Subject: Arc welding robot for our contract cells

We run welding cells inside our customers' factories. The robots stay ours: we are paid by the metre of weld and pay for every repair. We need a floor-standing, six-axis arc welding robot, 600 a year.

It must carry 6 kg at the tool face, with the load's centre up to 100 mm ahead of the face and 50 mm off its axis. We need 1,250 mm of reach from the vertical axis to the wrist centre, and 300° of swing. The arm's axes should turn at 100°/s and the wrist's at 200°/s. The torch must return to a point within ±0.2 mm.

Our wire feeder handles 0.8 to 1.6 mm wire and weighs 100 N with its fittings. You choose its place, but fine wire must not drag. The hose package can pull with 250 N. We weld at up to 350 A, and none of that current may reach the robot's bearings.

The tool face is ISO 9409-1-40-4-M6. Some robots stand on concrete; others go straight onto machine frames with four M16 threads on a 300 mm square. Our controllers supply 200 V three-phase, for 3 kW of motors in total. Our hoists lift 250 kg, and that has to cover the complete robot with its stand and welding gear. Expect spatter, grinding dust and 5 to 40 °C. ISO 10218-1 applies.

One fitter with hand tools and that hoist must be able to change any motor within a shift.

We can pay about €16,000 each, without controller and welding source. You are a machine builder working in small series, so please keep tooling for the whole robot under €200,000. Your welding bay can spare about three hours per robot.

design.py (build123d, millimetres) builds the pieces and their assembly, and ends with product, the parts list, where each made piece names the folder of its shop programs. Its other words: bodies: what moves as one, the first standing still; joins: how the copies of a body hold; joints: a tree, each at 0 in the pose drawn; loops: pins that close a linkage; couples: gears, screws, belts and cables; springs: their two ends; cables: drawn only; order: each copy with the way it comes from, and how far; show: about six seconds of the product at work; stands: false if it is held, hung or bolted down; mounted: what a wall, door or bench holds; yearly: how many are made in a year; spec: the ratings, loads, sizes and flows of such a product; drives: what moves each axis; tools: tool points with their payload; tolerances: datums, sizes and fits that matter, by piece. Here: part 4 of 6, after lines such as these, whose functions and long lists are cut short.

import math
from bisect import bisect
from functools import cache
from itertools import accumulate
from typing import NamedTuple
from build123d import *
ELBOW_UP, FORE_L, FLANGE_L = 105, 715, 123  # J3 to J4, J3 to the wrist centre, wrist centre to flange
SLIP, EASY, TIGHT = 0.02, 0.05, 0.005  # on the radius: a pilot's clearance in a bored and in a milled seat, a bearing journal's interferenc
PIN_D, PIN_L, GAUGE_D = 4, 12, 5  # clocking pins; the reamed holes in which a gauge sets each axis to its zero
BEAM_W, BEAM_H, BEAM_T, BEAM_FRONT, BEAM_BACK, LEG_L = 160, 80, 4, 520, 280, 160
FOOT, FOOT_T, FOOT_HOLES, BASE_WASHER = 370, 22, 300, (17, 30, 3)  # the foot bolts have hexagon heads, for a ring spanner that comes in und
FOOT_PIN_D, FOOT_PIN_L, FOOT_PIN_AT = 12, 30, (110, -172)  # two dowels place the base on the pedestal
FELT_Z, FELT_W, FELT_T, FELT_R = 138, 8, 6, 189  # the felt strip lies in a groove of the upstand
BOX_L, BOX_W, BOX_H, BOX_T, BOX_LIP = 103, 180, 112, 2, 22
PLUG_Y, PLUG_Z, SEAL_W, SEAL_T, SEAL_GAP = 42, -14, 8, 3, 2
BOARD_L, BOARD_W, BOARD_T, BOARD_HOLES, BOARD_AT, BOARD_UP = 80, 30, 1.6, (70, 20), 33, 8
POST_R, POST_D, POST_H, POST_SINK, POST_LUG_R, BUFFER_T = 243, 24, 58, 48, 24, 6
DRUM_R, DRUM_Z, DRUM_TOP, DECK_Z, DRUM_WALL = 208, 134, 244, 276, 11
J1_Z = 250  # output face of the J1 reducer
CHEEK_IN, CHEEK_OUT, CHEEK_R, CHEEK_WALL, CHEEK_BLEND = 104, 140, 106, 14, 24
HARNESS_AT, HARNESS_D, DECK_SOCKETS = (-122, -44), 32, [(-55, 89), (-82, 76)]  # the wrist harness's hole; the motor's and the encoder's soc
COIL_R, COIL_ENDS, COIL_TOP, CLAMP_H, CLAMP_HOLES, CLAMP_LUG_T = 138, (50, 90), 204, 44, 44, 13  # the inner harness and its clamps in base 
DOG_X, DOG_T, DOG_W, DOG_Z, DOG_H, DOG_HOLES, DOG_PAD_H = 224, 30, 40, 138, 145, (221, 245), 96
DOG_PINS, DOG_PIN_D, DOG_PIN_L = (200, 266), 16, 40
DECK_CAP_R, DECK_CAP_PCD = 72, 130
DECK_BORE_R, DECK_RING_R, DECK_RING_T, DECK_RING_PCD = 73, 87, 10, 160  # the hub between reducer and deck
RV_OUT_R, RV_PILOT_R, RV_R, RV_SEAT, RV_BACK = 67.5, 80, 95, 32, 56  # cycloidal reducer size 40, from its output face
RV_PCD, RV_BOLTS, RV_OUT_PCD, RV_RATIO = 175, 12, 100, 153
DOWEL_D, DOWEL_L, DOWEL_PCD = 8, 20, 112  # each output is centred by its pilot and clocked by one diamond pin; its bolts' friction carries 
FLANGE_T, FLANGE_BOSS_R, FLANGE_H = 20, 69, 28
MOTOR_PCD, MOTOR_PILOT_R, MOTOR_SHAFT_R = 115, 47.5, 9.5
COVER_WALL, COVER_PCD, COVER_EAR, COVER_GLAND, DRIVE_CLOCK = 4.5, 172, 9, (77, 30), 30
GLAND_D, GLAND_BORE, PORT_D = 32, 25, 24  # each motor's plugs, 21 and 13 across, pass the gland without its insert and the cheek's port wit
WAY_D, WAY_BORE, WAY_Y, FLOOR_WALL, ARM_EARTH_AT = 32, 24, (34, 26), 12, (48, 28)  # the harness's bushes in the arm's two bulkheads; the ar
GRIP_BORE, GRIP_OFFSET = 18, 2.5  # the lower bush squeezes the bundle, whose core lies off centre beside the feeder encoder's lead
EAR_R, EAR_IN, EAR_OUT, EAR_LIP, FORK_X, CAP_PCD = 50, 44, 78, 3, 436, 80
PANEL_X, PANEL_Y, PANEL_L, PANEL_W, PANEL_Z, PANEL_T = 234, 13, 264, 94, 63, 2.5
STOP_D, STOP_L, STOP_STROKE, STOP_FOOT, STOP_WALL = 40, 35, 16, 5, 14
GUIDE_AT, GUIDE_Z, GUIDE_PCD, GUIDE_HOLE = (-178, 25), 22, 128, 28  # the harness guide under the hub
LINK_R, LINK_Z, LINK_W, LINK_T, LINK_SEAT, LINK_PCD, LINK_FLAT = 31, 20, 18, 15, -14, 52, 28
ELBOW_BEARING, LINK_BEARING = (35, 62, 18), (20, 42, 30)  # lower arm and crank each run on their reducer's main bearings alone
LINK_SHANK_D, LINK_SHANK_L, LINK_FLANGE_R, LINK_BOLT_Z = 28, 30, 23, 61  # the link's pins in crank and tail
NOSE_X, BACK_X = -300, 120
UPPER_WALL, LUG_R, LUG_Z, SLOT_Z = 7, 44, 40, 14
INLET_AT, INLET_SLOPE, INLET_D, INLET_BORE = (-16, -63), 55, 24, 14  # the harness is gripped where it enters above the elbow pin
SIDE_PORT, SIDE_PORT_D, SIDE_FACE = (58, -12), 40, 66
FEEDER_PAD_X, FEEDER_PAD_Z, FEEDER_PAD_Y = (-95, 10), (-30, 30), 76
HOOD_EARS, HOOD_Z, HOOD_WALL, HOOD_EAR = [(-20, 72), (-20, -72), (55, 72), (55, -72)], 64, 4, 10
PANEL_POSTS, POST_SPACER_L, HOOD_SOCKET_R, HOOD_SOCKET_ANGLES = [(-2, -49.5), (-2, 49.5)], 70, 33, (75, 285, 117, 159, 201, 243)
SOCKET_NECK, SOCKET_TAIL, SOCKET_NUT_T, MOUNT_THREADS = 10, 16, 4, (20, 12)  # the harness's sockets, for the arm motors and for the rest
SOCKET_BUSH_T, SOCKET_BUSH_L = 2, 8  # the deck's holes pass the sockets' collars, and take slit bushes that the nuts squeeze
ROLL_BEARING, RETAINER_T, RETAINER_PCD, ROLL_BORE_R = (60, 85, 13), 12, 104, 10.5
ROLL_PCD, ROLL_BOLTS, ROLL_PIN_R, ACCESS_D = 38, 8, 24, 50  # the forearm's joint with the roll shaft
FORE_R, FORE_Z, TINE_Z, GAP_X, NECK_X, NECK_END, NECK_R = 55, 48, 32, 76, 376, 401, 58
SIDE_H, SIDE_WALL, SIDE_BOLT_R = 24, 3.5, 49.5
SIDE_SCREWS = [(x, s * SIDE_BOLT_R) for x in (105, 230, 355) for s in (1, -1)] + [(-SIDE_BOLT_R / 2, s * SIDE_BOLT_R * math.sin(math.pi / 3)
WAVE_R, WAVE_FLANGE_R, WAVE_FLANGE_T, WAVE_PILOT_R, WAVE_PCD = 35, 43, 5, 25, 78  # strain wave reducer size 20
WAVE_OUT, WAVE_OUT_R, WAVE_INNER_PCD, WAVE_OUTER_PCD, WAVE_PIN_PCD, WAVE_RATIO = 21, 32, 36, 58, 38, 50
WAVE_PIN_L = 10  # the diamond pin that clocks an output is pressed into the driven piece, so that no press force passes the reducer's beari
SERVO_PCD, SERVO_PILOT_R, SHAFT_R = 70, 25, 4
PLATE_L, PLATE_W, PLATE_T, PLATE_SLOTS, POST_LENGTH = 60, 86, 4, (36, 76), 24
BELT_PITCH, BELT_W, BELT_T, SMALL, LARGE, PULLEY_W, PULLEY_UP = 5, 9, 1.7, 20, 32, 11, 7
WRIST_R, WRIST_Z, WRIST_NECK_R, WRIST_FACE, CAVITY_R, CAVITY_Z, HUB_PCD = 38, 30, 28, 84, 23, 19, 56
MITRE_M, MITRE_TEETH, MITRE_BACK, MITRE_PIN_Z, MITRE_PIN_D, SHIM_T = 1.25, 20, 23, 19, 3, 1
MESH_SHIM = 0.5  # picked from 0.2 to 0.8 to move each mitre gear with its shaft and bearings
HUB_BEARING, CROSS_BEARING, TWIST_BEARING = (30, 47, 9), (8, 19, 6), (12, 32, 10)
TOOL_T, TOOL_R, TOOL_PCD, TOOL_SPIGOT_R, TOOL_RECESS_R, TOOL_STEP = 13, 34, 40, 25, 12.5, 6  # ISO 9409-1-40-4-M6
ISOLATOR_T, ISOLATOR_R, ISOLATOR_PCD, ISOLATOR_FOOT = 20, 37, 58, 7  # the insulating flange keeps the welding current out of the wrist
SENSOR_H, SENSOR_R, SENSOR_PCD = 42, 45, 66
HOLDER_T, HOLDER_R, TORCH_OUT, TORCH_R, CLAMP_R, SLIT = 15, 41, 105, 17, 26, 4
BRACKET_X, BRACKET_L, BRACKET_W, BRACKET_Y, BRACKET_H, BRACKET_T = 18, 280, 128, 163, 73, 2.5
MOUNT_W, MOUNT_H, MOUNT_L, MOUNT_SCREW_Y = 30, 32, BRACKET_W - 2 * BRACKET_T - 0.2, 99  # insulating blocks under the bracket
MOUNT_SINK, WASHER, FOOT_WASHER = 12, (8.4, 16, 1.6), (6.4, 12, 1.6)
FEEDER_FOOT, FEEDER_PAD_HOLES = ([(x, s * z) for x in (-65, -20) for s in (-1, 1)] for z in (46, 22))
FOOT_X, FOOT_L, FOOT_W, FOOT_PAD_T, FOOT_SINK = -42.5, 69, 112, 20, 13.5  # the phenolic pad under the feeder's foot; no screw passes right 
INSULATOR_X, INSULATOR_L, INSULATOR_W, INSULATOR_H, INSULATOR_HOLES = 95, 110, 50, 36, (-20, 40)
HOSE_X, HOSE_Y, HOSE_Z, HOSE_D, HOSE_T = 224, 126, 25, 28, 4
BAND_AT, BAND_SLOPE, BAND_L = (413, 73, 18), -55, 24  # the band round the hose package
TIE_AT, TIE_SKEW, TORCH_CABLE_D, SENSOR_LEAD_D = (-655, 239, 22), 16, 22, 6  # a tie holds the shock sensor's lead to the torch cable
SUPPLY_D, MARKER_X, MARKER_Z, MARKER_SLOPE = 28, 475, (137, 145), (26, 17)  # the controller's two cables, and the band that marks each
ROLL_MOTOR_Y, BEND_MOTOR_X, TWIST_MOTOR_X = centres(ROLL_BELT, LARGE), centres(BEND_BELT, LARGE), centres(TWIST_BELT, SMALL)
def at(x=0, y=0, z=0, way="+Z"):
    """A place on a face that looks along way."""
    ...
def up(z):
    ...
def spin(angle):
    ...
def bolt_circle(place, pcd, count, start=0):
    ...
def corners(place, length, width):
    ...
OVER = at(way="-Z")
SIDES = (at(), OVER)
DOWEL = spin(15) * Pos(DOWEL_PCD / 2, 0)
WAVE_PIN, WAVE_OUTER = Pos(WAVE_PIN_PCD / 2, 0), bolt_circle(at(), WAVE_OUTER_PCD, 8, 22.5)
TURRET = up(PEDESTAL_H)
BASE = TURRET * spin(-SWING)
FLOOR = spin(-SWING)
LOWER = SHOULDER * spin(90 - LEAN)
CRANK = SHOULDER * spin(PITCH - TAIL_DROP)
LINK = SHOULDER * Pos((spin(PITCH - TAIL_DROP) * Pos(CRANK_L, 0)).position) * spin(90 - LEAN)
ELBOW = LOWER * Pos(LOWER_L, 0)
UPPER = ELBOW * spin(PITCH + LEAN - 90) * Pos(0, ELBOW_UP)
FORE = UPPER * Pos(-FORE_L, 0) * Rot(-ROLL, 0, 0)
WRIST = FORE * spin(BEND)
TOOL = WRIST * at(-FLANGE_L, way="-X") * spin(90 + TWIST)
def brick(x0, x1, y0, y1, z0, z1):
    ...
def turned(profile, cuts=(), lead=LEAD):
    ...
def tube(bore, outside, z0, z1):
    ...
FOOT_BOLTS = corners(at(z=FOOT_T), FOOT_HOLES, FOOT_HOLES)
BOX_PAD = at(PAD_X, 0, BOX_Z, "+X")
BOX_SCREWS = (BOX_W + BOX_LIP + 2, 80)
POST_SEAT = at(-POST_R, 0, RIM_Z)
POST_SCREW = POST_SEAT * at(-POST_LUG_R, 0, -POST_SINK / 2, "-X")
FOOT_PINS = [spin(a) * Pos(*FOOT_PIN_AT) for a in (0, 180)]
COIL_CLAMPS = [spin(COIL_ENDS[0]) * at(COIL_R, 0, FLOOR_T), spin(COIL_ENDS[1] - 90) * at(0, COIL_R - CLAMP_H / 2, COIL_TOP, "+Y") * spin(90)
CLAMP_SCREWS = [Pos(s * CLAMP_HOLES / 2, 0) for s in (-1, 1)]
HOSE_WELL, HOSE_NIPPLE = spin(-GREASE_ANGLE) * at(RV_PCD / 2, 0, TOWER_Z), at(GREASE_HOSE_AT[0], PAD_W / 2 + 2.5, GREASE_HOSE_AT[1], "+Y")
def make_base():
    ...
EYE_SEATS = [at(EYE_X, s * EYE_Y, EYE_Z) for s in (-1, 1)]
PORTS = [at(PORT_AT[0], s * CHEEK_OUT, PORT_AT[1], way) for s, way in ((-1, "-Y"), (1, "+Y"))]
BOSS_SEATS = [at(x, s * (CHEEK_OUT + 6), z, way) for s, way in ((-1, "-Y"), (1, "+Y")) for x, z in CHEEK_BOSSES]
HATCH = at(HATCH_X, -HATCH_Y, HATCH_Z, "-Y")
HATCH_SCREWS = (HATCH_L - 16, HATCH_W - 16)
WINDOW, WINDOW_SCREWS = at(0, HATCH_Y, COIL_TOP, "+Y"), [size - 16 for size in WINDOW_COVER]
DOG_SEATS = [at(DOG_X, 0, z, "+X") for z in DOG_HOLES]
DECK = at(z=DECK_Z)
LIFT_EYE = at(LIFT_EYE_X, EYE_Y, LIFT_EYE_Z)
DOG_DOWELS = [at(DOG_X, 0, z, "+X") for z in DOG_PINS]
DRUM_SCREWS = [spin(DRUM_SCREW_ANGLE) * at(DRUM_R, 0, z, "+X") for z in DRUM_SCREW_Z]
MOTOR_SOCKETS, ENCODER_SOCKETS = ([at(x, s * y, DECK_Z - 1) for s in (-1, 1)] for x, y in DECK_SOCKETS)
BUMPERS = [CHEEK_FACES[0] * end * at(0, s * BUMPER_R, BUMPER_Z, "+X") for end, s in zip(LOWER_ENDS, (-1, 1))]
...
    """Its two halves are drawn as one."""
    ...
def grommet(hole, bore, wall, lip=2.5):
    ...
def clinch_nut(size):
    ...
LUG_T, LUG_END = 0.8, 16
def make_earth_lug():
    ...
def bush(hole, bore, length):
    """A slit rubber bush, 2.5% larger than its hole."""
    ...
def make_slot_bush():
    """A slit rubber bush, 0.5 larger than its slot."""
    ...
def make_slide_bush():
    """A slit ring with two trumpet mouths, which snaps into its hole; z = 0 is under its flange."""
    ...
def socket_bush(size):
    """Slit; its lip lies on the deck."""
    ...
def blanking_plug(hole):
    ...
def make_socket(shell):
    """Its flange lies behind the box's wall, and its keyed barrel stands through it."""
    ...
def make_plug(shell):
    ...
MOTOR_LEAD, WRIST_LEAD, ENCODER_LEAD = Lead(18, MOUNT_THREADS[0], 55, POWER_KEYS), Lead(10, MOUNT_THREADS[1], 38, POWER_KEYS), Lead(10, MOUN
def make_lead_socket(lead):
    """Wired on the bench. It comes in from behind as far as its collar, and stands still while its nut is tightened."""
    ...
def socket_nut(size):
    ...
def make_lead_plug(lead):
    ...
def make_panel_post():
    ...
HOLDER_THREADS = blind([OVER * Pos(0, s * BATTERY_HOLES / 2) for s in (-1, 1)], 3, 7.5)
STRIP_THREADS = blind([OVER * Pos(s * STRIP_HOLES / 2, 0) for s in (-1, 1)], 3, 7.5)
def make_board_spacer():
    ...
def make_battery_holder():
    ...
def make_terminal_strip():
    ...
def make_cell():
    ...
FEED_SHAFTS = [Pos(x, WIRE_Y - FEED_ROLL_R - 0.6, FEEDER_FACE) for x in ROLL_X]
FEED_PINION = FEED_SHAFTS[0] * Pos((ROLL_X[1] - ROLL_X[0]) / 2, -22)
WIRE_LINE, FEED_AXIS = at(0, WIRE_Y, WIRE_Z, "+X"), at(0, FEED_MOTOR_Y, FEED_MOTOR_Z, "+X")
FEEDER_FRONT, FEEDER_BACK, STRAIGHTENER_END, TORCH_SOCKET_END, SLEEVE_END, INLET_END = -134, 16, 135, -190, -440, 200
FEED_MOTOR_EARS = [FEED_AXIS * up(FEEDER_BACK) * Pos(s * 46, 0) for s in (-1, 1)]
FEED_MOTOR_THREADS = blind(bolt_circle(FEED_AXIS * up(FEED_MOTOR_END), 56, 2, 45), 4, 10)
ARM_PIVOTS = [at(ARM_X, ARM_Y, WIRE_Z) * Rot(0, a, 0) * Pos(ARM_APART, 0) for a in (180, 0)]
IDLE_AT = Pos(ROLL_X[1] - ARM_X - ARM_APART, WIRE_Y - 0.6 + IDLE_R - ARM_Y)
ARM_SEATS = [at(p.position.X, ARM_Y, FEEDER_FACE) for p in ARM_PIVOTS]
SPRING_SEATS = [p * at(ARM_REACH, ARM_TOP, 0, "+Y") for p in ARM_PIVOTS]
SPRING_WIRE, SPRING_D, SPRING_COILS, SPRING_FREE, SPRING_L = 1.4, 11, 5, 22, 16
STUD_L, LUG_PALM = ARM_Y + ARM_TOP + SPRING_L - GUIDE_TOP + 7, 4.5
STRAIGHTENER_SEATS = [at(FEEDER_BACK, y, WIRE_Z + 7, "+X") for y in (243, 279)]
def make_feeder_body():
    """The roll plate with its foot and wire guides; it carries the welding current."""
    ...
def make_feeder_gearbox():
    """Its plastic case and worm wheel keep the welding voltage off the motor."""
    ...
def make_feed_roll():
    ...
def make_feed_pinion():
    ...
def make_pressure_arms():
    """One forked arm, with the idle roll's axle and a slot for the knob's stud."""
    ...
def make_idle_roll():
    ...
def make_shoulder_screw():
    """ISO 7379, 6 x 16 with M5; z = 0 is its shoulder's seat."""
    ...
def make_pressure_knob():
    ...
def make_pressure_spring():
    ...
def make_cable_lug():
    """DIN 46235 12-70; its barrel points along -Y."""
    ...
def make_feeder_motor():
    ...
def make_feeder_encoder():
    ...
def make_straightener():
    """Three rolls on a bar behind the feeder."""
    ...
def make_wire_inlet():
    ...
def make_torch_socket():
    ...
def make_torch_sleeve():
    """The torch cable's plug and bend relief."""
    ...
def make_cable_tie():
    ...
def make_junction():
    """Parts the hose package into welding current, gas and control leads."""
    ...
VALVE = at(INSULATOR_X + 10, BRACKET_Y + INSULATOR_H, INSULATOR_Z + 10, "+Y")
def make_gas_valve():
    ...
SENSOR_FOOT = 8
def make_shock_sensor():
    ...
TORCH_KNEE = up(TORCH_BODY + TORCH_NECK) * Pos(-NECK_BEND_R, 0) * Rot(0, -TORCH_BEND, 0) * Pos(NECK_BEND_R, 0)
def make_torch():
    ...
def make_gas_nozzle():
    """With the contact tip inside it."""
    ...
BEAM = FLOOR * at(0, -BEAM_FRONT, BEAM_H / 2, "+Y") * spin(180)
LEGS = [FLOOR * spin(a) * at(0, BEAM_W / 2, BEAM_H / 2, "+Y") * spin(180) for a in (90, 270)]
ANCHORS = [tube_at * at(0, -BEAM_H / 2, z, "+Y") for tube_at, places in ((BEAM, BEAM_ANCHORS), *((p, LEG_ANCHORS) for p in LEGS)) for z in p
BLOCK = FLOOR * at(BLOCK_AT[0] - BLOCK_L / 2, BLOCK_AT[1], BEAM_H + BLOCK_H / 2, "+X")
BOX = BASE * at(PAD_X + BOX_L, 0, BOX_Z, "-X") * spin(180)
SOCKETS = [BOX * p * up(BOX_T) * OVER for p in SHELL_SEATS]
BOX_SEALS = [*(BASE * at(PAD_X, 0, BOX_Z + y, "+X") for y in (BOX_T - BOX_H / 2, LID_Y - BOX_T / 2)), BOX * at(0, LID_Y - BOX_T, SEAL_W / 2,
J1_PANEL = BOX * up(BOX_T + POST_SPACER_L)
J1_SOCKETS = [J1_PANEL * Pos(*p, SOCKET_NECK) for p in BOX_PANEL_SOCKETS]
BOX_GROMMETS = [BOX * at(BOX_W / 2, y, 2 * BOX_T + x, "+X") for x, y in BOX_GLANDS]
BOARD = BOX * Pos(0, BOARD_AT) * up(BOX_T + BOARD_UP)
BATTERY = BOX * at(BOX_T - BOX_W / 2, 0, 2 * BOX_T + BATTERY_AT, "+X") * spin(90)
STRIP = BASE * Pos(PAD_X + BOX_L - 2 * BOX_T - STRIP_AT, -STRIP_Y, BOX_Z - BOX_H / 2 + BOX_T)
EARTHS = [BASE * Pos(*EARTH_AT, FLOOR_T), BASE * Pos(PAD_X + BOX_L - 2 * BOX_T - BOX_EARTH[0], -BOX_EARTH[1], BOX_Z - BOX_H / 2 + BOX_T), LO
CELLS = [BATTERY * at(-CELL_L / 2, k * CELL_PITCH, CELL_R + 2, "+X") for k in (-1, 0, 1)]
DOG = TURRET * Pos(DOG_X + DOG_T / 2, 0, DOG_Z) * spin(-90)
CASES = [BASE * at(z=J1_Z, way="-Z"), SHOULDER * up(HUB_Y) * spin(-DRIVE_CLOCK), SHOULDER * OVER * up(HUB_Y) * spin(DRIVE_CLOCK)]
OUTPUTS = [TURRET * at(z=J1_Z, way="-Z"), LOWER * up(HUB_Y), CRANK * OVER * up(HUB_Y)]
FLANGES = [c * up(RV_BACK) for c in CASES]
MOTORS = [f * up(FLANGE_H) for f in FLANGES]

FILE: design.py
COVERS = [f * up(FLANGE_T) for f in FLANGES[1:]]
ELBOWS = [ELBOW * side for side in SIDES]
PIVOTS = [LINK * eye for eye in LINK_EYES]
GUIDE_EYE = LOWER * Pos(*GUIDE_AT, GUIDE_Z)
CLAMPS = [BASE * COIL_CLAMPS[0], TURRET * COIL_CLAMPS[1]]
GREASE_INLETS = [f * GREASE_PORT for f in FLANGES]
GREASE_OUTLETS = [TURRET * up(J1_Z) * HUB_DRAIN, LOWER * ARM_DRAIN * up(-0.5), CRANK * CRANK_DRAIN * up(-0.5)]
GLANDS = [p * COVER_GLAND_SEAT for p in COVERS]
HOOD_PANEL = UPPER * BACK * up(POST_SPACER_L)
HOOD_PLUGS = [HOOD_PANEL * up(SOCKET_NECK) * p for p in HOOD_SOCKETS]  # J4, J5, J6: each its motor's, then its encoder's
DECK_PLUG = up(SOCKET_NECK + 2 - SOCKET_BUSH_L)
MOTOR_PLUGS = [J1_SOCKETS[0], *(TURRET * p * DECK_PLUG for p in MOTOR_SOCKETS)]
ENCODER_PLUGS = [J1_SOCKETS[1], *(TURRET * p * DECK_PLUG for p in ENCODER_SOCKETS), *HOOD_PLUGS[1::2]]
ON_PANEL, ON_BUSH = up(SOCKET_PANEL.thickness - SOCKET_NECK), up(SOCKET_BUSH_L - SOCKET_NECK)
LARGE_NUTS, SMALL_NUTS = ([plugs[0] * ON_PANEL, *(p * ON_BUSH for p in plugs[1:3])] for plugs in (MOTOR_PLUGS, ENCODER_PLUGS))

ROLL_OUT = FORE * at(FORE_L + BACK_X, way="+X")
ROLL_AXIS = ROLL_OUT * up(-WAVE_OUT) * OVER
ROLL_RINGS = [ROLL_AXIS * up(ROLL_SHOULDER + k * ROLL_BEARING[2]) for k in (0, 1)]
NEAR, FAR = (FORE * face for face in FORE_FACES)
TWIST_IN = WRIST * at(-WRIST_FACE - WAVE_FLANGE_T, way="+X")
TWIST_OUT = TOOL * OVER * up(TOOL_T + WAVE_OUT) * spin(90)
WAVE_OUTPUTS = [ROLL_OUT, WRIST * up(FORE_Z), TWIST_OUT]
NECK_INSIDE = FORE * NECK * up(-NECK_WALL) * OVER
SERVOS = [UPPER * ROLL_MOTOR * up(POST_LENGTH + PLATE_T), NEAR * Pos(BEND_MOTOR_X, 0) * OVER, FAR * Pos(TWIST_MOTOR_X, 0) * OVER]
PLATES = [s * OVER for s in SERVOS]
CROSS, TWIST_AXIS = WRIST * OVER * spin(180 / MITRE_TEETH), WRIST * at(way="-X")
HUB = WRIST * OVER * up(WRIST_Z)
CROSS_RINGS = [HUB * up(z) for z in (-CROSS_BEARING[2], HUB_END - CROSS_BEARING[2])]
DRIVEN_UP = PULLEY_UP + PULLEY_W + 0.5  # the driven pulleys have their flange on the other side of the belt
SMALL_PULLEYS = [*(p * up(PULLEY_UP) for p in PLATES), CROSS * up(FORE_Z + DRIVEN_UP) * OVER]
LARGE_PULLEY, ROLL_PULLEY = NEAR * up(DRIVEN_UP) * OVER, UPPER * BACK * up(POST_LENGTH + PLATE_T - DRIVEN_UP)
BELT_UP = PULLEY_UP + 1.25

BRACKET = UPPER * at(BRACKET_X, BRACKET_Y, 0, "-Y")
HOSE_HOLDER = UPPER * at(HOSE_MID, BRACKET_Y - BRACKET_T, HOSE_Z, "-Y")
HOSE_EYE = UPPER * at(HOSE_X + 2 * HOSE_T, HOSE_Y, HOSE_Z, "+X")
HOSE_BAND = UPPER * Pos(BAND_AT) * spin(BAND_SLOPE) * at(way="+X")
CABLE_TIE = UPPER * Pos(TIE_AT) * Rot(0, -TIE_SKEW, 0) * at(way="-X")
TIED_LEAD = -(TORCH_CABLE_D + SENSOR_LEAD_D) / 2
MARKERS = [FLOOR * Pos(MARKER_X, s * PLUG_Y, z) * Rot(0, slope, 0) * at(way="+X") for s, z, slope in zip((-1, 1), MARKER_Z, MARKER_SLOPE)]
LEAD_EYES = [UPPER * at(BRACKET_X - BRACKET_L / 2 - 2 * BRACKET_T, BRACKET_Y - 2 * BRACKET_T - x, z, "-X") for x, z in LEAD_HOLES]
VALVE_EYES = [UPPER * at(x, BRACKET_Y, z, "+Y") for x, z in VALVE_HOLES]
INSULATOR = UPPER * at(INSULATOR_X - INSULATOR_L / 2, BRACKET_Y + INSULATOR_H / 2, INSULATOR_Z, "+X") * spin(-90)
SENSOR = TOOL * up(ISOLATOR_T)
HOLDER_AT = SENSOR * up(SENSOR_H)
WELD_LUG = UPPER * WIRE_LINE * up(FEEDER_FRONT) * OVER * spin(180)
TORCH = HOLDER_AT * Pos(TORCH_OUT, 0)


def set_screw_at(pulley_at, bore, length):
    return pulley_at * at(0, bore + length - 0.01, PULLEY_SCREW, "+Y")


if __name__ == "__main__":
    m4x10, m4x12, m4x16, m5x12, m5x16 = screw(4, 10), screw(4, 12), screw(4, 16), screw(5, 12), screw(5, 16)
    button_m3, button_m4, dowel, lug = button_screw(3, 5), button_screw(4, 8), diamond_pin(DOWEL_D, DOWEL_L), make_earth_lug()
    leg, spacer, cell, eye_bolt, gland, nipple = make_pedestal_leg(), make_board_spacer(), make_cell(), make_eye_bolt(), make_gland(), make_grease_nipple()
    case, output, gear, flange, cover = make_cycloid_case(), make_cycloid_output(), make_input_gear(), make_motor_flange(), make_shoulder_cover()
    stator, rotor, brake, encoder = make_arm_stator(), make_arm_rotor(), make_arm_brake(), make_arm_encoder()
    servo, servo_rotor, servo_brake, servo_encoder = make_servo_stator(), make_servo_rotor(), make_servo_brake(), make_servo_encoder()
    wave, flexspline, generator, mitre = wave_case(SHAFT_R), wave_output(False), make_wave_generator(), make_mitre_gear()
    panel, side_cover, motor_plate, small_pulley, motor_post, feeder_mount = make_arm_panel(), make_side_cover(), make_motor_plate(), make_small_pulley(), make_motor_post(), make_feeder_mount()
    elbow_cap, link_pin, link_spacer, link_cap, feed_roll = make_elbow_cap(), make_link_pin(), make_link_spacer(), make_link_cap(), make_feed_roll()
    pin, grease_plug, shim = dowel_pin(PIN_D, PIN_L), set_screw(8, 8), turned(tube(2 * SHAFT_R + 0.05, 14, 0, SHIM_T), lead=0)
    reducer_bolt, output_bolt, turret_bolt, motor_bolt, foot_bolt, side_screw = screw(8, 60), screw(10, 65), screw(10, 30), screw(8, 22), hexagon_bolt(16, 45, 24, 10), screw(4, 25)
    assembly = Compound(children=[
        BEAM * make_pedestal_beam(),  # Pedestal beam-1
        *[p * leg for p in LEGS],  # Pedestal leg
        *[p * make_anchor_sleeve() for p in ANCHORS],  # Anchor sleeve
        FLOOR * up(BEAM_H) * make_pedestal_plate(),  # Pedestal plate-1
        BLOCK * make_pedestal_block(),  # Pedestal block-1
        BASE * make_base(),  # Base-1
        *[BASE * p * turned(tube(*BASE_WASHER[:2], 0, BASE_WASHER[2]), lead=0) for p in FOOT_BOLTS],  # Foot washer
        *[BASE * p * up(BASE_WASHER[2]) * foot_bolt for p in FOOT_BOLTS],  # Foot bolt
        *[BASE * p * up(-FOOT_PIN_L / 2) * dowel_pin(FOOT_PIN_D, FOOT_PIN_L) for p in FOOT_PINS],  # Foot pin
        BASE * up(FELT_Z) * turned(tube(2 * FELT_R, 2 * (FELT_R + FELT_T), 0, FELT_W), lead=0),  # Felt seal-1
        GREASE_INLETS[0] * make_hose_connector(),  # Hose connector-1
        BASE * HOSE_NIPPLE * make_hose_nipple(),  # Hose nipple-1
        *[p * make_harness_clamp() for p in CLAMPS],  # Harness clamp
        *[c * p * up(CLAMP_H) * screw(6, 55) for c in CLAMPS for p in CLAMP_SCREWS],  # Harness clamp screw
        BASE * POST_SEAT * make_stop_post(),  # Stop post-1
        BASE * POST_SEAT * up(1) * make_stop_buffer(),  # Stop buffer-1
        BASE * POST_SCREW * up(-SLIP) * set_screw(8, POST_LUG_R - POST_D // 2),  # Stop post screw-1
        BOX * make_connector_box(),  # Connector box-1
        *[BASE * p * up(BOX_T) * m5x12 for p in corners(BOX_PAD, *BOX_SCREWS)],  # Box screw
        BOX * at(0, LID_Y, LID_L / 2, "-Y") * make_box_lid(),  # Box lid-1
        *[p * unit([brick(BOX_T - BOX_W / 2, BOX_W / 2 - BOX_T, -SEAL_W / 2, SEAL_W / 2, 0, SEAL_T)]) for p in BOX_SEALS],  # Box seal
        *[BOX * p * up(BOX_T + 0.03) * button_screw(3, 6) for p in LID_SEATS],  # Lid screw
        *[BOX * p * up(-BOX_T) * OVER * clinch_nut(3) for p in LID_SEATS],  # Lid nut
        EARTHS[1] * up(-BOX_T) * OVER * clinch_nut(4),  # Earth nut-1
        *[p * lug for p in EARTHS],  # Earth lug
        EARTHS[0] * up(LUG_T) * m4x10,  # Base earth screw-1
        EARTHS[1] * up(LUG_T) * button_screw(4, 6),  # Box earth screw-1
        EARTHS[2] * up(LUG_T) * m4x10,  # Arm earth screw-1
        SOCKETS[0] * make_socket(SHELLS[0]),  # Power socket-1
        SOCKETS[1] * make_socket(SHELLS[1]),  # Signal socket-1
        *[p * button_m4 for s, shell in zip(SOCKETS, SHELLS) for p in corners(s * up(BOX_T), shell.holes, shell.holes)],  # Socket screw
        SOCKETS[0] * make_plug(SHELLS[0]),  # Power plug-1
        SOCKETS[1] * make_plug(SHELLS[1]),  # Signal plug-1
        J1_PANEL * make_box_panel(),  # Box panel-1
        *[BOX * Pos(p) * OVER * button_m4 for p in BOX_PANEL_POSTS],  # Box panel screw
        *[p * make_lead_socket(MOTOR_LEAD) for p in MOTOR_PLUGS],  # Motor socket
        *[p * make_lead_plug(MOTOR_LEAD) for p in MOTOR_PLUGS],  # Motor plug
        *[p * make_lead_socket(ENCODER_LEAD) for p in ENCODER_PLUGS],  # Encoder socket
        *[p * make_lead_plug(ENCODER_LEAD) for p in ENCODER_PLUGS],  # Encoder plug
        *[p * make_lead_socket(WRIST_LEAD) for p in HOOD_PLUGS[::2]],  # Wrist motor socket
        *[p * make_lead_plug(WRIST_LEAD) for p in HOOD_PLUGS[::2]],  # Wrist motor plug
        *[p * socket_nut(MOUNT_THREADS[0]) for p in LARGE_NUTS],  # Large socket nut
        *[p * socket_nut(MOUNT_THREADS[1]) for p in [*SMALL_NUTS, *(p * ON_PANEL for p in HOOD_PLUGS)]],  # Small socket nut
        *[TURRET * p * socket_bush(MOUNT_THREADS[0]) for p in MOTOR_SOCKETS],  # Large socket bush
        *[TURRET * p * socket_bush(MOUNT_THREADS[1]) for p in ENCODER_SOCKETS],  # Small socket bush
        *[p * grommet(20, 11.5, BOX_T) for p in BOX_GROMMETS],  # Box grommet
        *[p * spacer for p in corners(BOARD * up(-BOARD_UP), *BOARD_HOLES)],  # Board spacer
        BOARD * make_battery_board(),  # Battery board-1
        *[p * button_m3 for p in corners(BOARD * up(-BOARD_UP - BOX_T) * OVER, *BOARD_HOLES) + corners(BOARD * up(BOARD_T), *BOARD_HOLES)],  # Board screw
        BATTERY * make_battery_holder(),  # Battery holder-1
        *[BATTERY * c.place * up(BOX_T) * button_screw(3, 8) for c in HOLDER_THREADS],  # Battery holder screw
        STRIP * make_terminal_strip(),  # Terminal strip-1
        *[STRIP * c.place * up(BOX_T) * button_screw(3, 8) for c in STRIP_THREADS],  # Strip screw
        *[p * cell for p in CELLS],  # Lithium cell
        *[p * case for p in CASES],  # Cycloid case

        *[p * output for p in OUTPUTS],  # Cycloid output
        *[p * DOWEL * OVER * dowel for p in OUTPUTS],  # Output dowel
        *[p * gear for p in MOTORS],  # Cycloid input gear
        *[p * GEAR_TIP * up(-GEAR_SINK) * screw(6, 25) for p in MOTORS],  # Gear bolt
        *[p * up(RV_BACK + 2.9) * Solid.make_torus(RV_PILOT_R - 0.8, 1) for p in CASES],  # Reducer O-ring
        *[p * flange for p in FLANGES],  # Motor flange
        *[p * up(17) * OVER * lip_seal(2 * GEAR_R, 42, 7) for p in FLANGES],  # Input seal
        *[p * stator for p in MOTORS],  # Arm motor stator
        *[p * rotor for p in MOTORS],  # Arm motor rotor
        *[p * brake for p in MOTORS],  # Arm motor brake
        *[p * encoder for p in MOTORS],  # Arm motor encoder
        *[p * motor_bolt for m in MOTORS for p in bolt_circle(m * up(MOTOR_FRONT), MOTOR_PCD, 4, 45)],  # Motor bolt
        *[p * reducer_bolt for face in (CASES[0] * up(RV_SEAT) * OVER, *COVERS) for p in bolt_circle(face, RV_PCD, RV_BOLTS)],  # Reducer bolt
        TURRET * make_turret(),  # Turret-1
        *[TURRET * p * turret_bolt for p in bolt_circle(at(z=J1_Z + HUB_TOP - HUB_SINK), RV_OUT_PCD, 6, 30)],  # Turret bolt
        TURRET * up(J1_Z) * make_turret_hub(),  # Turret hub-1
        *[TURRET * p * screw(8, 25) for p in bolt_circle(DECK * up(DECK_RING_T), DECK_RING_PCD, 12, 15)],  # Deck bolt
        TURRET * DECK * up(DECK_RING_T) * make_deck_cap(),  # Deck cap-1
        *[TURRET * p * button_m4 for p in bolt_circle(DECK * up(DECK_RING_T + DECK_CAP.thickness), DECK_CAP_PCD, 3)],  # Deck screw
        TURRET * HATCH * make_hatch_cover(),  # Hatch cover-1
        *[TURRET * p * button_m4 for p in corners(HATCH * up(HATCH_COVER.thickness), *HATCH_SCREWS)],  # Hatch screw
        TURRET * WINDOW * make_window_cover(),  # Window cover-1
        *[TURRET * p * button_m4 for p in corners(WINDOW * up(WINDOW_PLATE.thickness), *WINDOW_SCREWS)],  # Window screw
        DOG * make_stop_dog(),  # Stop dog-1
        *[TURRET * p * up(DOG_T) * screw(10, 45) for p in DOG_SEATS],  # Dog bolt
        *[TURRET * p * up(-DOG_PIN_L / 2) * dowel_pin(DOG_PIN_D, DOG_PIN_L) for p in DOG_DOWELS],  # Dog pin
        *[TURRET * p * make_bumper() for p in BUMPERS],  # Shoulder buffer
        TURRET * at(*HARNESS_AT, DECK_Z - 6) * bush(HARNESS_D, 24, 16),  # Deck bush-1
        *[TURRET * p * grommet(PORT_D, 15, CHEEK_WALL) for p in PORTS],  # Cheek grommet
        *[TURRET * p * eye_bolt for p in [*EYE_SEATS, LIFT_EYE]],  # Eye bolt
        *[p * output_bolt for o in OUTPUTS[1:] for p in bolt_circle(o * up(RV_HEADS), RV_OUT_PCD, 6)],  # Output bolt
        *[p * cover for p in COVERS],  # Shoulder cover
        *[p * m5x16 for c in COVERS for p in bolt_circle(c * up(COVER_EAR), COVER_PCD, 4, 45)],  # Cover screw
        *[p * gland for p in GLANDS],  # Cable gland
        *[p * up(GLAND_L - 1) * make_gland_insert() for p in GLANDS],  # Gland insert
        LOWER * make_lower_arm(),  # Lower arm-1
        *[LOWER * p * panel for p in PANELS],  # Arm panel
        *[LOWER * p * s * up(PANEL_T) * button_m4 for p in PANELS for s in PANEL_SCREWS],  # Panel screw
        *[LOWER * p * make_arm_stop() for p in STOP_SEATS],  # Arm stop
        *[LOWER * p * up(STOP_FOOT) * screw(8, 16) for p in STOP_SEATS],  # Arm stop screw
        LOWER * ARM_WAYS[0] * bush(WAY_D, GRIP_BORE, 16),  # Arm bush-1
        LOWER * ARM_WAYS[1] * make_slide_bush(),  # Slide bush-1
        LOWER * up(GUIDE_Z - HARNESS_GUIDE.thickness) * make_harness_guide(),  # Harness guide-1
        *[LOWER * p * up(HARNESS_GUIDE.thickness) * screw(6, 16) for p in GUIDE_SCREWS],  # Guide screw
        GUIDE_EYE * grommet(GUIDE_HOLE, 24, HARNESS_GUIDE.thickness, 2),  # Guide grommet-1
        *[p * nipple for p in [*(LOWER * p for p in GREASE_SEATS), *GREASE_INLETS[1:]]],  # Grease nipple
        *[p * grease_plug for p in [*GREASE_OUTLETS, *(WRIST * p * up(-1) for p in WRIST_PORTS)]],  # Grease plug
        *[p * button_screw(8, 10) for p in [UPPER * NOSE_SPOT, LOWER * SPARE_SEAT, *(TURRET * p for p in [DRUM_SCREWS[1], *BOSS_SEATS])]],  # Blanking screw
        TURRET * DRUM_SCREWS[0] * turned(tube(*WASHER[:2], 0, WASHER[2]), lead=0),  # Drum washer-1
        TURRET * DRUM_SCREWS[0] * up(WASHER[2]) * screw(8, 12),  # Drum screw-1
        CRANK * make_crank(),  # Crank-1
        LINK * make_link(),  # Link-1
        *[p * link_pin for p in PIVOTS],  # Link pin
        *[p * up(-LINK_BOLT_Z) * OVER * screw(10, 25) for p in PIVOTS],  # Link bolt
        *[p * up(LINK_SEAT) * inner_ring(*LINK_BEARING) for p in PIVOTS],  # Link bearing inner
        *[p * up(LINK_SEAT) * outer_ring(*LINK_BEARING) for p in PIVOTS],  # Link bearing outer
        *[p * up(LINK_TOP) * link_spacer for p in PIVOTS],  # Link spacer
        *[p * up(LINK_TOP + LINK_WASHER_T) * button_screw(8, 16) for p in PIVOTS],  # Link pin screw
        *[p * up(LINK_Z) * link_cap for p in PIVOTS],  # Link cap
        *[p * button_screw(4, 10) for e in PIVOTS for p in bolt_circle(e * up(LINK_Z + 3), LINK_PCD, 3)],  # Link cap screw
        ELBOW * make_elbow_pin(),  # Elbow pin-1
        ELBOW * up(LUG_Z) * make_elbow_spacer(),  # Elbow spacer-1
        *[p * up(EAR_IN + EAR_LIP) * lip_seal(*ELBOW_SEAL) for p in ELBOWS],  # Elbow seal
        *[p * up(LUG_Z + SPACER_L) * inner_ring(*ELBOW_BEARING) for p in ELBOWS],  # Elbow bearing cone
        *[p * up(LUG_Z + SPACER_L) * outer_ring(*ELBOW_BEARING) for p in ELBOWS],  # Elbow bearing cup
        *[p * up(ELBOW_HALF) * turned(ELBOW_SHIM, lead=0) for p in ELBOWS],  # Elbow shim
        *[p * up(EAR_OUT) * elbow_cap for p in ELBOWS],  # Elbow cap
        *[p * m5x12 for e in ELBOWS for p in bolt_circle(e * up(EAR_OUT + CAP_T - 5), CAP_PCD, 4, 45)],  # Elbow cap screw
        UPPER * make_upper_arm(),  # Upper arm-1
        UPPER * SIDE_SEAT * blanking_plug(SIDE_PORT_D),  # Port plug-1
        FORE * ACCESS * up(1) * blanking_plug(ACCESS_D),  # Access plug-1
        UPPER * CABLE_SLOT * make_slot_bush(),  # Harness bush-1
        UPPER * INLET * up(2) * bush(INLET_D, INLET_BORE, 22),  # Inlet bush-1
        *[p * make_panel_post() for p in [*(UPPER * BACK * Pos(p) for p in PANEL_POSTS), *(J1_PANEL * Pos(p) * OVER for p in BOX_PANEL_POSTS)]],  # Panel post
        HOOD_PANEL * make_socket_panel(),  # Socket panel-1
        *[HOOD_PANEL * Pos(*p, SOCKET_PANEL.thickness) * m4x12 for p in PANEL_POSTS],  # Socket panel screw
        UPPER * make_hood(),  # Hood-1
        *[UPPER * p * up(HOOD_EAR) * screw(5, 20) for p in HOOD_SEATS],  # Hood screw
        UPPER * HOOD_COVER_SEAT * make_hood_cover(),  # Hood cover-1
        *[UPPER * p * button_m4 for p in corners(HOOD_COVER_SEAT * up(HOOD_COVER.thickness), *HOOD_COVER_SCREWS)],  # Hood cover screw
        UPPER * BACK * spin(30) * wave_case(HOLLOW_R),  # Roll reducer case-1
        ROLL_OUT * wave_output(True),  # Roll flexspline-1
        UPPER * BACK * make_hollow_generator(),  # Roll wave generator-1
        ROLL_AXIS * make_roll_shaft(),  # Roll shaft-1
        *[ROLL_AXIS * up(ROLL_FLANGE_T) * p * screw(3, 14) for p in WAVE_OUTER],  # Roll flange screw
        *[p * WAVE_FACE * WAVE_PIN * OVER * diamond_pin(PIN_D, WAVE_PIN_L) for p in WAVE_OUTPUTS],  # Output pin
        *[p * inner_ring(*ROLL_BEARING) for p in ROLL_RINGS],  # Roll bearing inner
        *[p * outer_ring(*ROLL_BEARING) for p in ROLL_RINGS],  # Roll bearing outer
        UPPER * NOSE * make_bearing_retainer(),  # Bearing retainer-1
        UPPER * NOSE * up(RETAINER_T) * OVER * lip_seal(*ROLL_SEAL),  # Roll seal-1
        *[UPPER * p * m5x16 for p in bolt_circle(NOSE * up(RETAINER_T - 5.5), RETAINER_PCD, 6)],  # Retainer screw
        FORE * make_forearm(),  # Forearm-1
        FORE * NECK * ROLL_PIN * up(-NECK_SEAT - PIN_L / 2) * pin,  # Forearm pin-1
        NECK_INSIDE * make_clamp_ring(),  # Clamp ring-1
        *[p * screw(6, 30) for p in bolt_circle(NECK_INSIDE * up(CLAMP_RING.thickness), ROLL_PCD, ROLL_BOLTS)],  # Forearm bolt
        *[p * side_cover for p in (NEAR, FAR)],  # Side cover
        *[face * Pos(*p, SIDE_H - 6) * side_screw for face in (NEAR, FAR) for p in SIDE_SCREWS],  # Side cover screw
        *[p * servo for p in SERVOS],  # Wrist motor stator
        *[p * servo_rotor for p in SERVOS],  # Wrist motor rotor
        *[p * servo_brake for p in SERVOS],  # Wrist motor brake
        *[p * servo_encoder for p in SERVOS],  # Wrist motor encoder
        *[p * motor_plate for p in PLATES],  # Motor plate
        *[p * m4x10 for s in SERVOS for p in bolt_circle(s * up(SERVO_FRONT), SERVO_PCD, 4, 45)],  # Wrist motor screw
        *[UPPER * p * motor_post for p in corners(ROLL_MOTOR, *PLATE_SLOTS)],  # Motor post
        *[p * screw(4, 35) for p in corners(SERVOS[0], *PLATE_SLOTS)],  # Motor post screw
        *[p * m4x12 for plate_at in PLATES[1:] for p in corners(plate_at * up(PLATE_T), *PLATE_SLOTS)],  # Motor plate screw
        *[p * small_pulley for p in SMALL_PULLEYS],  # Small pulley
        LARGE_PULLEY * make_large_pulley(),  # Large pulley-1
        ROLL_PULLEY * make_roll_pulley(),  # Roll pulley-1
        *[set_screw_at(p, r, 6) * set_screw(3, 6) for p, r in [*((p, SHAFT_R) for p in [*SMALL_PULLEYS, LARGE_PULLEY]), (ROLL_PULLEY, HOLLOW_R)]],  # Pulley set screw
        UPPER * BACK * up(POST_LENGTH + PLATE_T - BELT_UP - BELT_W) * make_belt(ROLL_MOTOR_Y, LARGE),  # Roll belt-1
        NEAR * up(BELT_UP) * make_belt(BEND_MOTOR_X, LARGE),  # Bend belt-1
        FAR * up(BELT_UP) * make_belt(TWIST_MOTOR_X, SMALL),  # Twist belt-1
        *[p * wave for p in (NEAR, TWIST_IN * spin(30))],  # Wrist reducer case
        *[p * flexspline for p in WAVE_OUTPUTS[1:]],  # Wrist flexspline
        *[p * generator for p in (NEAR, TWIST_IN)],  # Wrist wave generator
        *[p * m4x12 for face in (UPPER * BACK * spin(30) * up(WAVE_FLANGE_T), NEAR * up(WAVE_FLANGE_T), TWIST_IN * spin(30) * OVER) for p in bolt_circle(face, WAVE_PCD, 6)],  # Wave reducer screw
        WRIST * make_wrist_housing(),  # Wrist housing-1
        *[WRIST * p * m5x16 for p in bolt_circle(at(z=CAVITY_Z, way="-Z"), WAVE_INNER_PCD, 6, 30)],  # Wrist screw
        HUB * make_wrist_hub(),  # Wrist hub-1
        HUB * up(-MESH_SHIM) * make_hub_shim(),  # Hub shim-1
        *[p * m4x16 for p in bolt_circle(HUB * up(HUB_T), HUB_PCD, 4, 45)],  # Hub screw
        HUB * up(HUB_SEAT) * inner_ring(*HUB_BEARING),  # Hub bearing inner-1
        HUB * up(HUB_SEAT) * outer_ring(*HUB_BEARING),  # Hub bearing outer-1
        FAR * make_bearing_cap(),  # Bearing cap-1
        *[p * screw(4, 14) for p in bolt_circle(FAR * up(BEARING_CAP_T), WAVE_PCD, 6)],  # Bearing cap screw
        CROSS * make_cross_shaft(),  # Cross shaft-1
        CROSS * CROSS_KEY * make_key(),  # Cross key-1
        *[p * inner_ring(*CROSS_BEARING) for p in CROSS_RINGS],  # Cross bearing inner
        *[p * outer_ring(*CROSS_BEARING) for p in CROSS_RINGS],  # Cross bearing outer
        TWIST_AXIS * make_twist_shaft(),  # Twist shaft-1
        TWIST_AXIS * up(TWIST_SEAT) * inner_ring(*TWIST_BEARING),  # Twist bearing inner-1
        TWIST_AXIS * up(TWIST_SEAT) * outer_ring(*TWIST_BEARING),  # Twist bearing outer-1
        *[TWIST_AXIS * up(z) * turned(TWIST_SHIM, lead=0) for z in (TWIST_SEAT - MESH_SHIM, TWIST_COLLAR)],  # Twist shim
        TWIST_AXIS * up(TWIST_COLLAR + MESH_SHIM) * make_twist_sleeve(),  # Twist sleeve-1
        *[p * mitre for p in (CROSS, TWIST_AXIS)],  # Mitre gear
        *[p * MITRE_PIN * up(-9) * dowel_pin(MITRE_PIN_D, 18) for p in (CROSS, TWIST_AXIS)],  # Gear pin
        *[p * shim for p in (CROSS * up(MITRE_BACK), HUB * up(HUB_END), *(TWIST_AXIS * up(MITRE_BACK + k * SHIM_T) for k in range(3)))],  # Gear shim
        TOOL * make_tool_flange(),  # Tool flange-1
        *[TOOL * up(-TOOL_STEP - TOOL_SINK) * p * screw(3, 10) for p in WAVE_OUTER],  # Tool flange screw
        TOOL * make_insulating_flange(),  # Insulating flange-1
        TOOL * Pos(TOOL_PCD / 2, 0, -PIN_L / 2) * dowel_pin(6, PIN_L),  # Flange pin-1
        *[TOOL * up(ISOLATOR_FOOT) * p * turned(tube(*FOOT_WASHER[:2], 0, FOOT_WASHER[2]), lead=0) for p in FLANGE_BOLTS],  # Insulating flange washer
        *[TOOL * up(ISOLATOR_FOOT + FOOT_WASHER[2]) * p * screw(6, 16) for p in FLANGE_BOLTS],  # Insulating flange screw
        SENSOR * make_shock_sensor(),  # Shock sensor-1
        *[SENSOR * up(SENSOR_FOOT) * p * screw(6, 20) for p in SENSOR_BOLTS],  # Sensor screw
        HOLDER_AT * make_torch_holder(),  # Torch holder-1
        *[p * screw(5, 25) for p in [*bolt_circle(HOLDER_AT * up(HOLDER_T), SENSOR_PCD, 4), HOLDER_AT * CLAMP_SEAT]],  # Torch holder screw
        TORCH * make_torch(),  # Torch-1
        TORCH * TORCH_KNEE * up(15) * make_gas_nozzle(),  # Gas nozzle-1
        *[UPPER * Pos(x, FEEDER_PAD_Y + MOUNT_H / 2, -MOUNT_L / 2) * feeder_mount for x in FEEDER_PAD_X],  # Feeder mount
        *[UPPER * p * up(MOUNT_H - MOUNT_SINK) * turned(tube(*WASHER[:2], 0, WASHER[2]), lead=0) for p in FEEDER_SEATS],  # Mount washer
        *[UPPER * p * up(MOUNT_H - MOUNT_SINK + WASHER[2]) * screw(8, 35) for p in FEEDER_SEATS],  # Mount bolt
        BRACKET * make_feeder_bracket(),  # Feeder bracket-1
        *[UPPER * Pos(x, MOUNT_SCREW_Y) * side * up(BRACKET_W / 2) * button_screw(6, 16) for side in SIDES for x in FEEDER_PAD_X],  # Bracket screw
        UPPER * make_junction(),  # Hose junction-1
        *[UPPER * at(x, BRACKET_Y, z, "+Y") * screw(6, 16) for x, z in JUNCTION_SEATS],  # Junction screw
        HOSE_HOLDER * make_hose_holder(),  # Hose holder-1
        HOSE_EYE * grommet(HOSE_D + 4, HOSE_D, HOSE_T),  # Hose grommet-1
        HOSE_BAND * turned(tube(HOSE_D, HOSE_D + 6, -BAND_L / 2, BAND_L / 2), lead=1),  # Hose band-1
        CABLE_TIE * make_cable_tie(),  # Cable tie-1
        *[p * turned(tube(SUPPLY_D, SUPPLY_D + 3, -7, 7)) for p in MARKERS],  # Cable marker
        *[p * grommet(12, 8, BRACKET_T, 1.5) for p in LEAD_EYES + VALVE_EYES],  # Lead grommet
        INSULATOR * make_insulator(),  # Insulator-1
        *[UPPER * at(x, BRACKET_Y - BRACKET_T - HOSE_T, z, "-Y") * screw(6, 20) for x, z in INSULATOR_SEATS],  # Insulator screw
        UPPER * VALVE * make_gas_valve(),  # Gas valve-1
        *[UPPER * VALVE * Pos(s * 17, 10, 4) * m4x12 for s in (-1, 1)],  # Valve screw
        UPPER * Pos(FOOT_X, BRACKET_Y + FOOT_PAD_T / 2, -FOOT_W / 2) * make_feeder_pad(),  # Feeder pad-1
        *[UPPER * at(x, BRACKET_Y - BRACKET_T, z, "-Y") * screw(6, 12) for x, z in FEEDER_PAD_HOLES],  # Pad screw
        UPPER * make_feeder_body(),  # Feeder body-1
        UPPER * make_feeder_gearbox(),  # Feeder gearbox-1
        *[UPPER * at(x, BRACKET_Y + FOOT_SINK, z, "-Y") * turned(tube(*FOOT_WASHER[:2], 0, FOOT_WASHER[2]), lead=0) for x, z in FEEDER_FOOT],  # Feeder washer
        *[UPPER * at(x, BRACKET_Y + FOOT_SINK, z, "-Y") * up(FOOT_WASHER[2]) * screw(6, 16) for x, z in FEEDER_FOOT],  # Feeder screw
        *[UPPER * p * feed_roll for p in FEED_SHAFTS],  # Feed roll
        UPPER * FEED_PINION * make_feed_pinion(),  # Feed pinion-1

        *[UPPER * p * make_pressure_arms() for p in ARM_PIVOTS],  # Pressure arms
        *[UPPER * p * IDLE_AT * make_idle_roll() for p in ARM_PIVOTS],  # Idle roll
        *[UPPER * p * make_shoulder_screw() for p in ARM_SEATS],  # Pressure arm screw
        *[UPPER * p * make_pressure_spring() for p in SPRING_SEATS],  # Pressure spring
        *[UPPER * p * up(SPRING_L) * make_pressure_knob() for p in SPRING_SEATS],  # Pressure knob
        UPPER * make_feeder_motor(),  # Feeder motor-1
        UPPER * make_feeder_encoder(),  # Feeder encoder-1
        *[UPPER * c.place * up(8) * m4x16 for c in FEED_MOTOR_THREADS],  # Encoder screw
        *[UPPER * p * up(6) * m5x12 for p in FEED_MOTOR_EARS],  # Feeder motor screw
        UPPER * make_straightener(),  # Wire straightener-1
        *[UPPER * p * up(8) * m5x16 for p in STRAIGHTENER_SEATS],  # Straightener screw
        UPPER * WIRE_LINE * up(STRAIGHTENER_END) * make_wire_inlet(),  # Wire inlet-1
        WELD_LUG * make_cable_lug(),  # Cable lug-1
        WELD_LUG * up(LUG_PALM) * make_torch_socket(),  # Torch socket-1
        UPPER * WIRE_LINE * up(TORCH_SOCKET_END) * OVER * make_torch_sleeve(),  # Torch cable sleeve-1
    ])

# ================================================================ the product
def made(name, material, finish):
    return {name: {"folder": name.lower().replace(" ", "_"), "material": material, "finish": finish}}


def bought(name, finish, material="steel", **grams):
    """The parts of one bought article, with their masses."""
    return {part.replace("_", " "): {"bought": name, "finish": finish, "material": material, "grams": mass} for part, mass in grams.items()}


def all_of(name, first, last=None):
    """Copies 1 to first of a piece, or first to last."""
    return [f"{name}-{k}" for k in (range(1, first + 1) if last is None else range(first, last + 1))]


def share(name, count, k):
    """The k-th set of count copies, from 1."""
    return all_of(name, count * (k - 1) + 1, count * k)


def nth(k, *names):
    return [f"{name}-{k}" for name in names]


def point(place, x=0, y=0, z=0):
    return [round(v, 3) for v in (place * Pos(x, y, z)).position]


def heading(place, x=0, y=0, z=1):
    return [round(v, 6) for v in ((place * Pos(x, y, z)).position - place.position).normalized()]


def hinge(name, on, moves, place, span=None):
    return {"name": name, "type": "hinge", "on": on, "moves": moves, "at": point(place), "axis": heading(place), **({"range": span} if span else {})}


def put(copies, place=None, travel=40):
    """A step of assembly: the copies come in along the place's Z."""
    return {"put": [copies] if isinstance(copies, str) else copies, **({"from": heading(place), "travel": travel} if place else {})}


def put_round(copy, place, travel, aside, further):
    """A copy that comes in from the side, along one place's Z, and then along another's to its seat."""
    return {"put": [copy], "path": [[length * v for v in heading(p)] for p, length in ((place, travel), (aside, further))]}


def group(name, steps, place, travel):
    return [{"group": name, "steps": steps}, put("@" + name, place, travel)]


def run(body, place, *points):
    """Points of a cable's way in a body's frame: (x, y, z), and the cable's direction where it matters."""
    return [(body, Vector(point(place, *p[:3])), Vector(heading(place, *p[3:])) if p[3:] else None) for p in points]


def smoothed(way):
    ahead = [(b[1] - a[1]).normalized() for a, b in zip(way, way[1:])]
    return [(body, p, (u + v).normalized() if d is None else d) for (body, p, d), u, v in zip(way, ahead[:1] + ahead, ahead + ahead[-1:])]


def strand(way, radius, angle):
    """One cable of a bundle that follows this way."""
    way = smoothed(way)
    before, result = way[0][2], []
    side = before.cross(Vector(0.01, 0, 1)).normalized().rotate(Axis((0, 0, 0), before), angle)
    for body, p, d in way:
        side, before = side - (before + d) * (side.dot(d) / (1 + before.dot(d))), d
        result.append((body, p + side * radius, d))
    return result


def arched(way):
    """With one more point in each sharp bend, where two arcs that make it meet."""
    result = way[:1]
    for (body, p, u), (onward, q, v) in zip(way, way[1:]):
        if body == onward and u.dot(v) < 0.6:
            along, turn = (q - p).dot(u + v), 2 * (1 - u.dot(v))
            leg = (math.sqrt(along ** 2 + turn * (q - p).length ** 2) - along) / turn
            result.append((body, (p + q + (u - v) * leg) / 2, (q - p - (u + v) * leg).normalized()))
        result.append((onward, q, v))
    return result


def cable(d, finish, *ways):
    return {"d": d, "finish": finish, "through": [[body, [round(v, 2) for v in p], [round(v, 4) for v in along]] for body, p, along in arched(smoothed(sum(ways, [])))]}


WHITE, GREEN, BLACK = "#f1f1ea paint", "#9dbb8e paint", "black paint"
# The foundry treats base, turret, lower arm, upper arm and wrist housing to T6: 10 h at 540 C, quenched in hot water, aged 4 h at 155 C; yield 165 MPa at least
CAST, ALLOY, SHEET, STEEL = "aluminium A356", "aluminium 6061-T6", "steel DC01", "mild steel S235"
CYCLOID = f"cycloidal reducer size 40, {RV_RATIO}:1, 412 N m, with main bearings"
ARM_MOTOR = "AC servo motor 200 V 900 W 2.86 N m with 24 V brake and absolute encoder"
WRIST_MOTOR = "AC servo motor 200 V 100 W 0.32 N m with 24 V brake and absolute encoder"
WAVE = f"strain wave reducer size 20, {WAVE_RATIO}:1, with input shaft and crossed roller bearing"
HOLLOW_WAVE = f"hollow strain wave reducer size 20, {WAVE_RATIO}:1, with input shaft and crossed roller bearing"
FEEDER = "four-roll feed unit for 0.8 to 1.6 mm welding wire: DC motor 24 V 80 W with encoder and insulating worm gearbox"
PRESSURE_ARM = "pressure arm for the feeder, with its idle roll"
WELDING_TORCH = "MIG/MAG robot torch 350 A, air-cooled"
# Screws are set with thread locker, and the reducers' output faces in liquid gasket
SCREWS = {
    "ISO4762 M4x10": ["Wrist motor screw", "Base earth screw", "Arm earth screw"], "ISO4762 M3x10": ["Tool flange screw"], "ISO4762 M3x14": ["Roll flange screw"],
    "ISO4762 M4x12": ["Motor plate screw", "Wave reducer screw", "Valve screw", "Socket panel screw"],
    "ISO4762 M4x14": ["Bearing cap screw"], "ISO4762 M4x16": ["Encoder screw", "Hub screw"], "ISO4762 M4x25": ["Side cover screw"], "ISO4762 M4x35": ["Motor post screw"],
    "ISO4762 M5x12": ["Box screw", "Elbow cap screw", "Feeder motor screw"], "ISO4762 M5x16": ["Cover screw", "Retainer screw", "Straightener screw", "Wrist screw"], "ISO4762 M5x20": ["Hood screw"],
    "ISO4762 M5x25": ["Torch holder screw"], "ISO4762 M6x30": ["Forearm bolt"], "ISO4762 M6x12": ["Pad screw"], "ISO4762 M6x16": ["Insulating flange screw", "Junction screw", "Guide screw", "Feeder screw"],
    "ISO4762 M6x20": ["Insulator screw", "Sensor screw"], "ISO4762 M6x25": ["Gear bolt"], "CLINCH M3": ["Lid nut"], "CLINCH M4": ["Earth nut"],
    "ISO4762 M8x12": ["Drum screw"], "ISO4762 M8x16": ["Arm stop screw"], "ISO4762 M8x22": ["Motor bolt"], "ISO4762 M8x25": ["Deck bolt"], "ISO4762 M8x60": ["Reducer bolt"], "ISO4762 M8x35": ["Mount bolt"], "ISO7089 M8": ["Mount washer", "Drum washer"], "ISO7089 M6": ["Feeder washer", "Insulating flange washer"], "ISO7380 M6x16": ["Bracket screw"],
    "ISO4762 M10x30": ["Turret bolt"], "ISO4762 M10x45": ["Dog bolt"], "ISO4026 M8x12": ["Stop post screw"], "ISO4762 M10x25": ["Link bolt"], "ISO4762 M10x65": ["Output bolt"],
    "ISO4017 M16x45": ["Foot bolt"], "ISO7089 M16": ["Foot washer"], "ISO7380 M3x5": ["Board screw"], "ISO7380 M3x6": ["Lid screw"], "ISO7380 M3x8": ["Battery holder screw", "Strip screw"],
    "ISO7380 M4x8": ["Socket screw", "Box panel screw", "Deck screw", "Hatch screw", "Window screw", "Panel screw", "Hood cover screw"], "ISO7380 M4x10": ["Link cap screw"], "ISO7380 M8x10": ["Blanking screw"], "ISO7380 M4x6": ["Box earth screw"],
    "ISO4026 M3x6": ["Pulley set screw"], "ISO4026 M8x8": ["Grease plug"], "ISO7380 M8x16": ["Link pin screw"], "ISO4762 M6x55": ["Harness clamp screw"],
    "ISO2338 3x18": ["Gear pin"], "ISO2338 4x12": ["Forearm pin"], "ISO2338 6x12": ["Flange pin"], "ISO2338 12x30": ["Foot pin"], "ISO2338 16x40": ["Dog pin"],
}
PIECES = {}
for names, material, finish in [
    (["Base", "Turret", "Shoulder cover", "Lower arm", "Link", "Upper arm", "Hood", "Forearm", "Side cover", "Wrist housing"], CAST, WHITE),
    (["Crank"], "ductile iron", WHITE),
    (["Pedestal beam", "Pedestal leg", "Pedestal plate", "Anchor sleeve"], STEEL, GREEN),
    (["Pedestal block", "Stop dog"], STEEL, WHITE),
    (["Stop post"], STEEL, "blackened steel"),
    (["Connector box", "Box lid", "Deck cap", "Hatch cover", "Window cover", "Arm panel"], SHEET, WHITE),
    (["Feeder bracket"], SHEET, BLACK),
    (["Hood cover"], SHEET, "#3c5654 paint"),
    (["Hose holder"], STEEL, "#7f929c paint"),
    (["Motor plate", "Clamp ring", "Harness guide", "Socket panel", "Box panel"], STEEL, "zinc steel"),
    (["Turret hub", "Motor flange", "Elbow cap", "Link cap", "Bearing retainer"], ALLOY, WHITE),
    (["Bearing cap", "Wrist hub", "Small pulley", "Large pulley", "Roll pulley", "Motor post", "Twist sleeve", "Torch holder"], ALLOY, "aluminium"),
    (["Elbow pin", "Link pin", "Roll shaft", "Cross shaft", "Twist shaft"], "alloy steel 42CrMo4", "steel"),
    (["Elbow spacer", "Link spacer", "Tool flange"], "steel C45", "blackened steel"),
    (["Insulator", "Feeder mount"], "phenolic laminate", "#b06a28 plastic"),
    (["Feeder pad", "Insulating flange"], "phenolic laminate", "black plastic"),
    (["Pressure spring"], "spring steel", "steel"),
    (["Hub shim"], "stainless steel 304", "steel"),
    (["Battery board"], "FR4", "green"),
]:
    for name in names:
        PIECES |= made(name, material, finish)
PAINTED_OVER = ("Reducer bolt", "Cover screw", "Deck bolt", "Deck screw", "Hatch screw", "Window screw", "Dog bolt", "Box screw", "Lid screw", "Panel screw", "Elbow cap screw", "Link cap screw",
                "Hood screw", "Retainer screw", "Blanking screw", "Drum screw", "Drum washer")
PIECES |= {name: {"bought": size, **({"finish": WHITE} if name in PAINTED_OVER else {})} for size, names in SCREWS.items() for name in names}
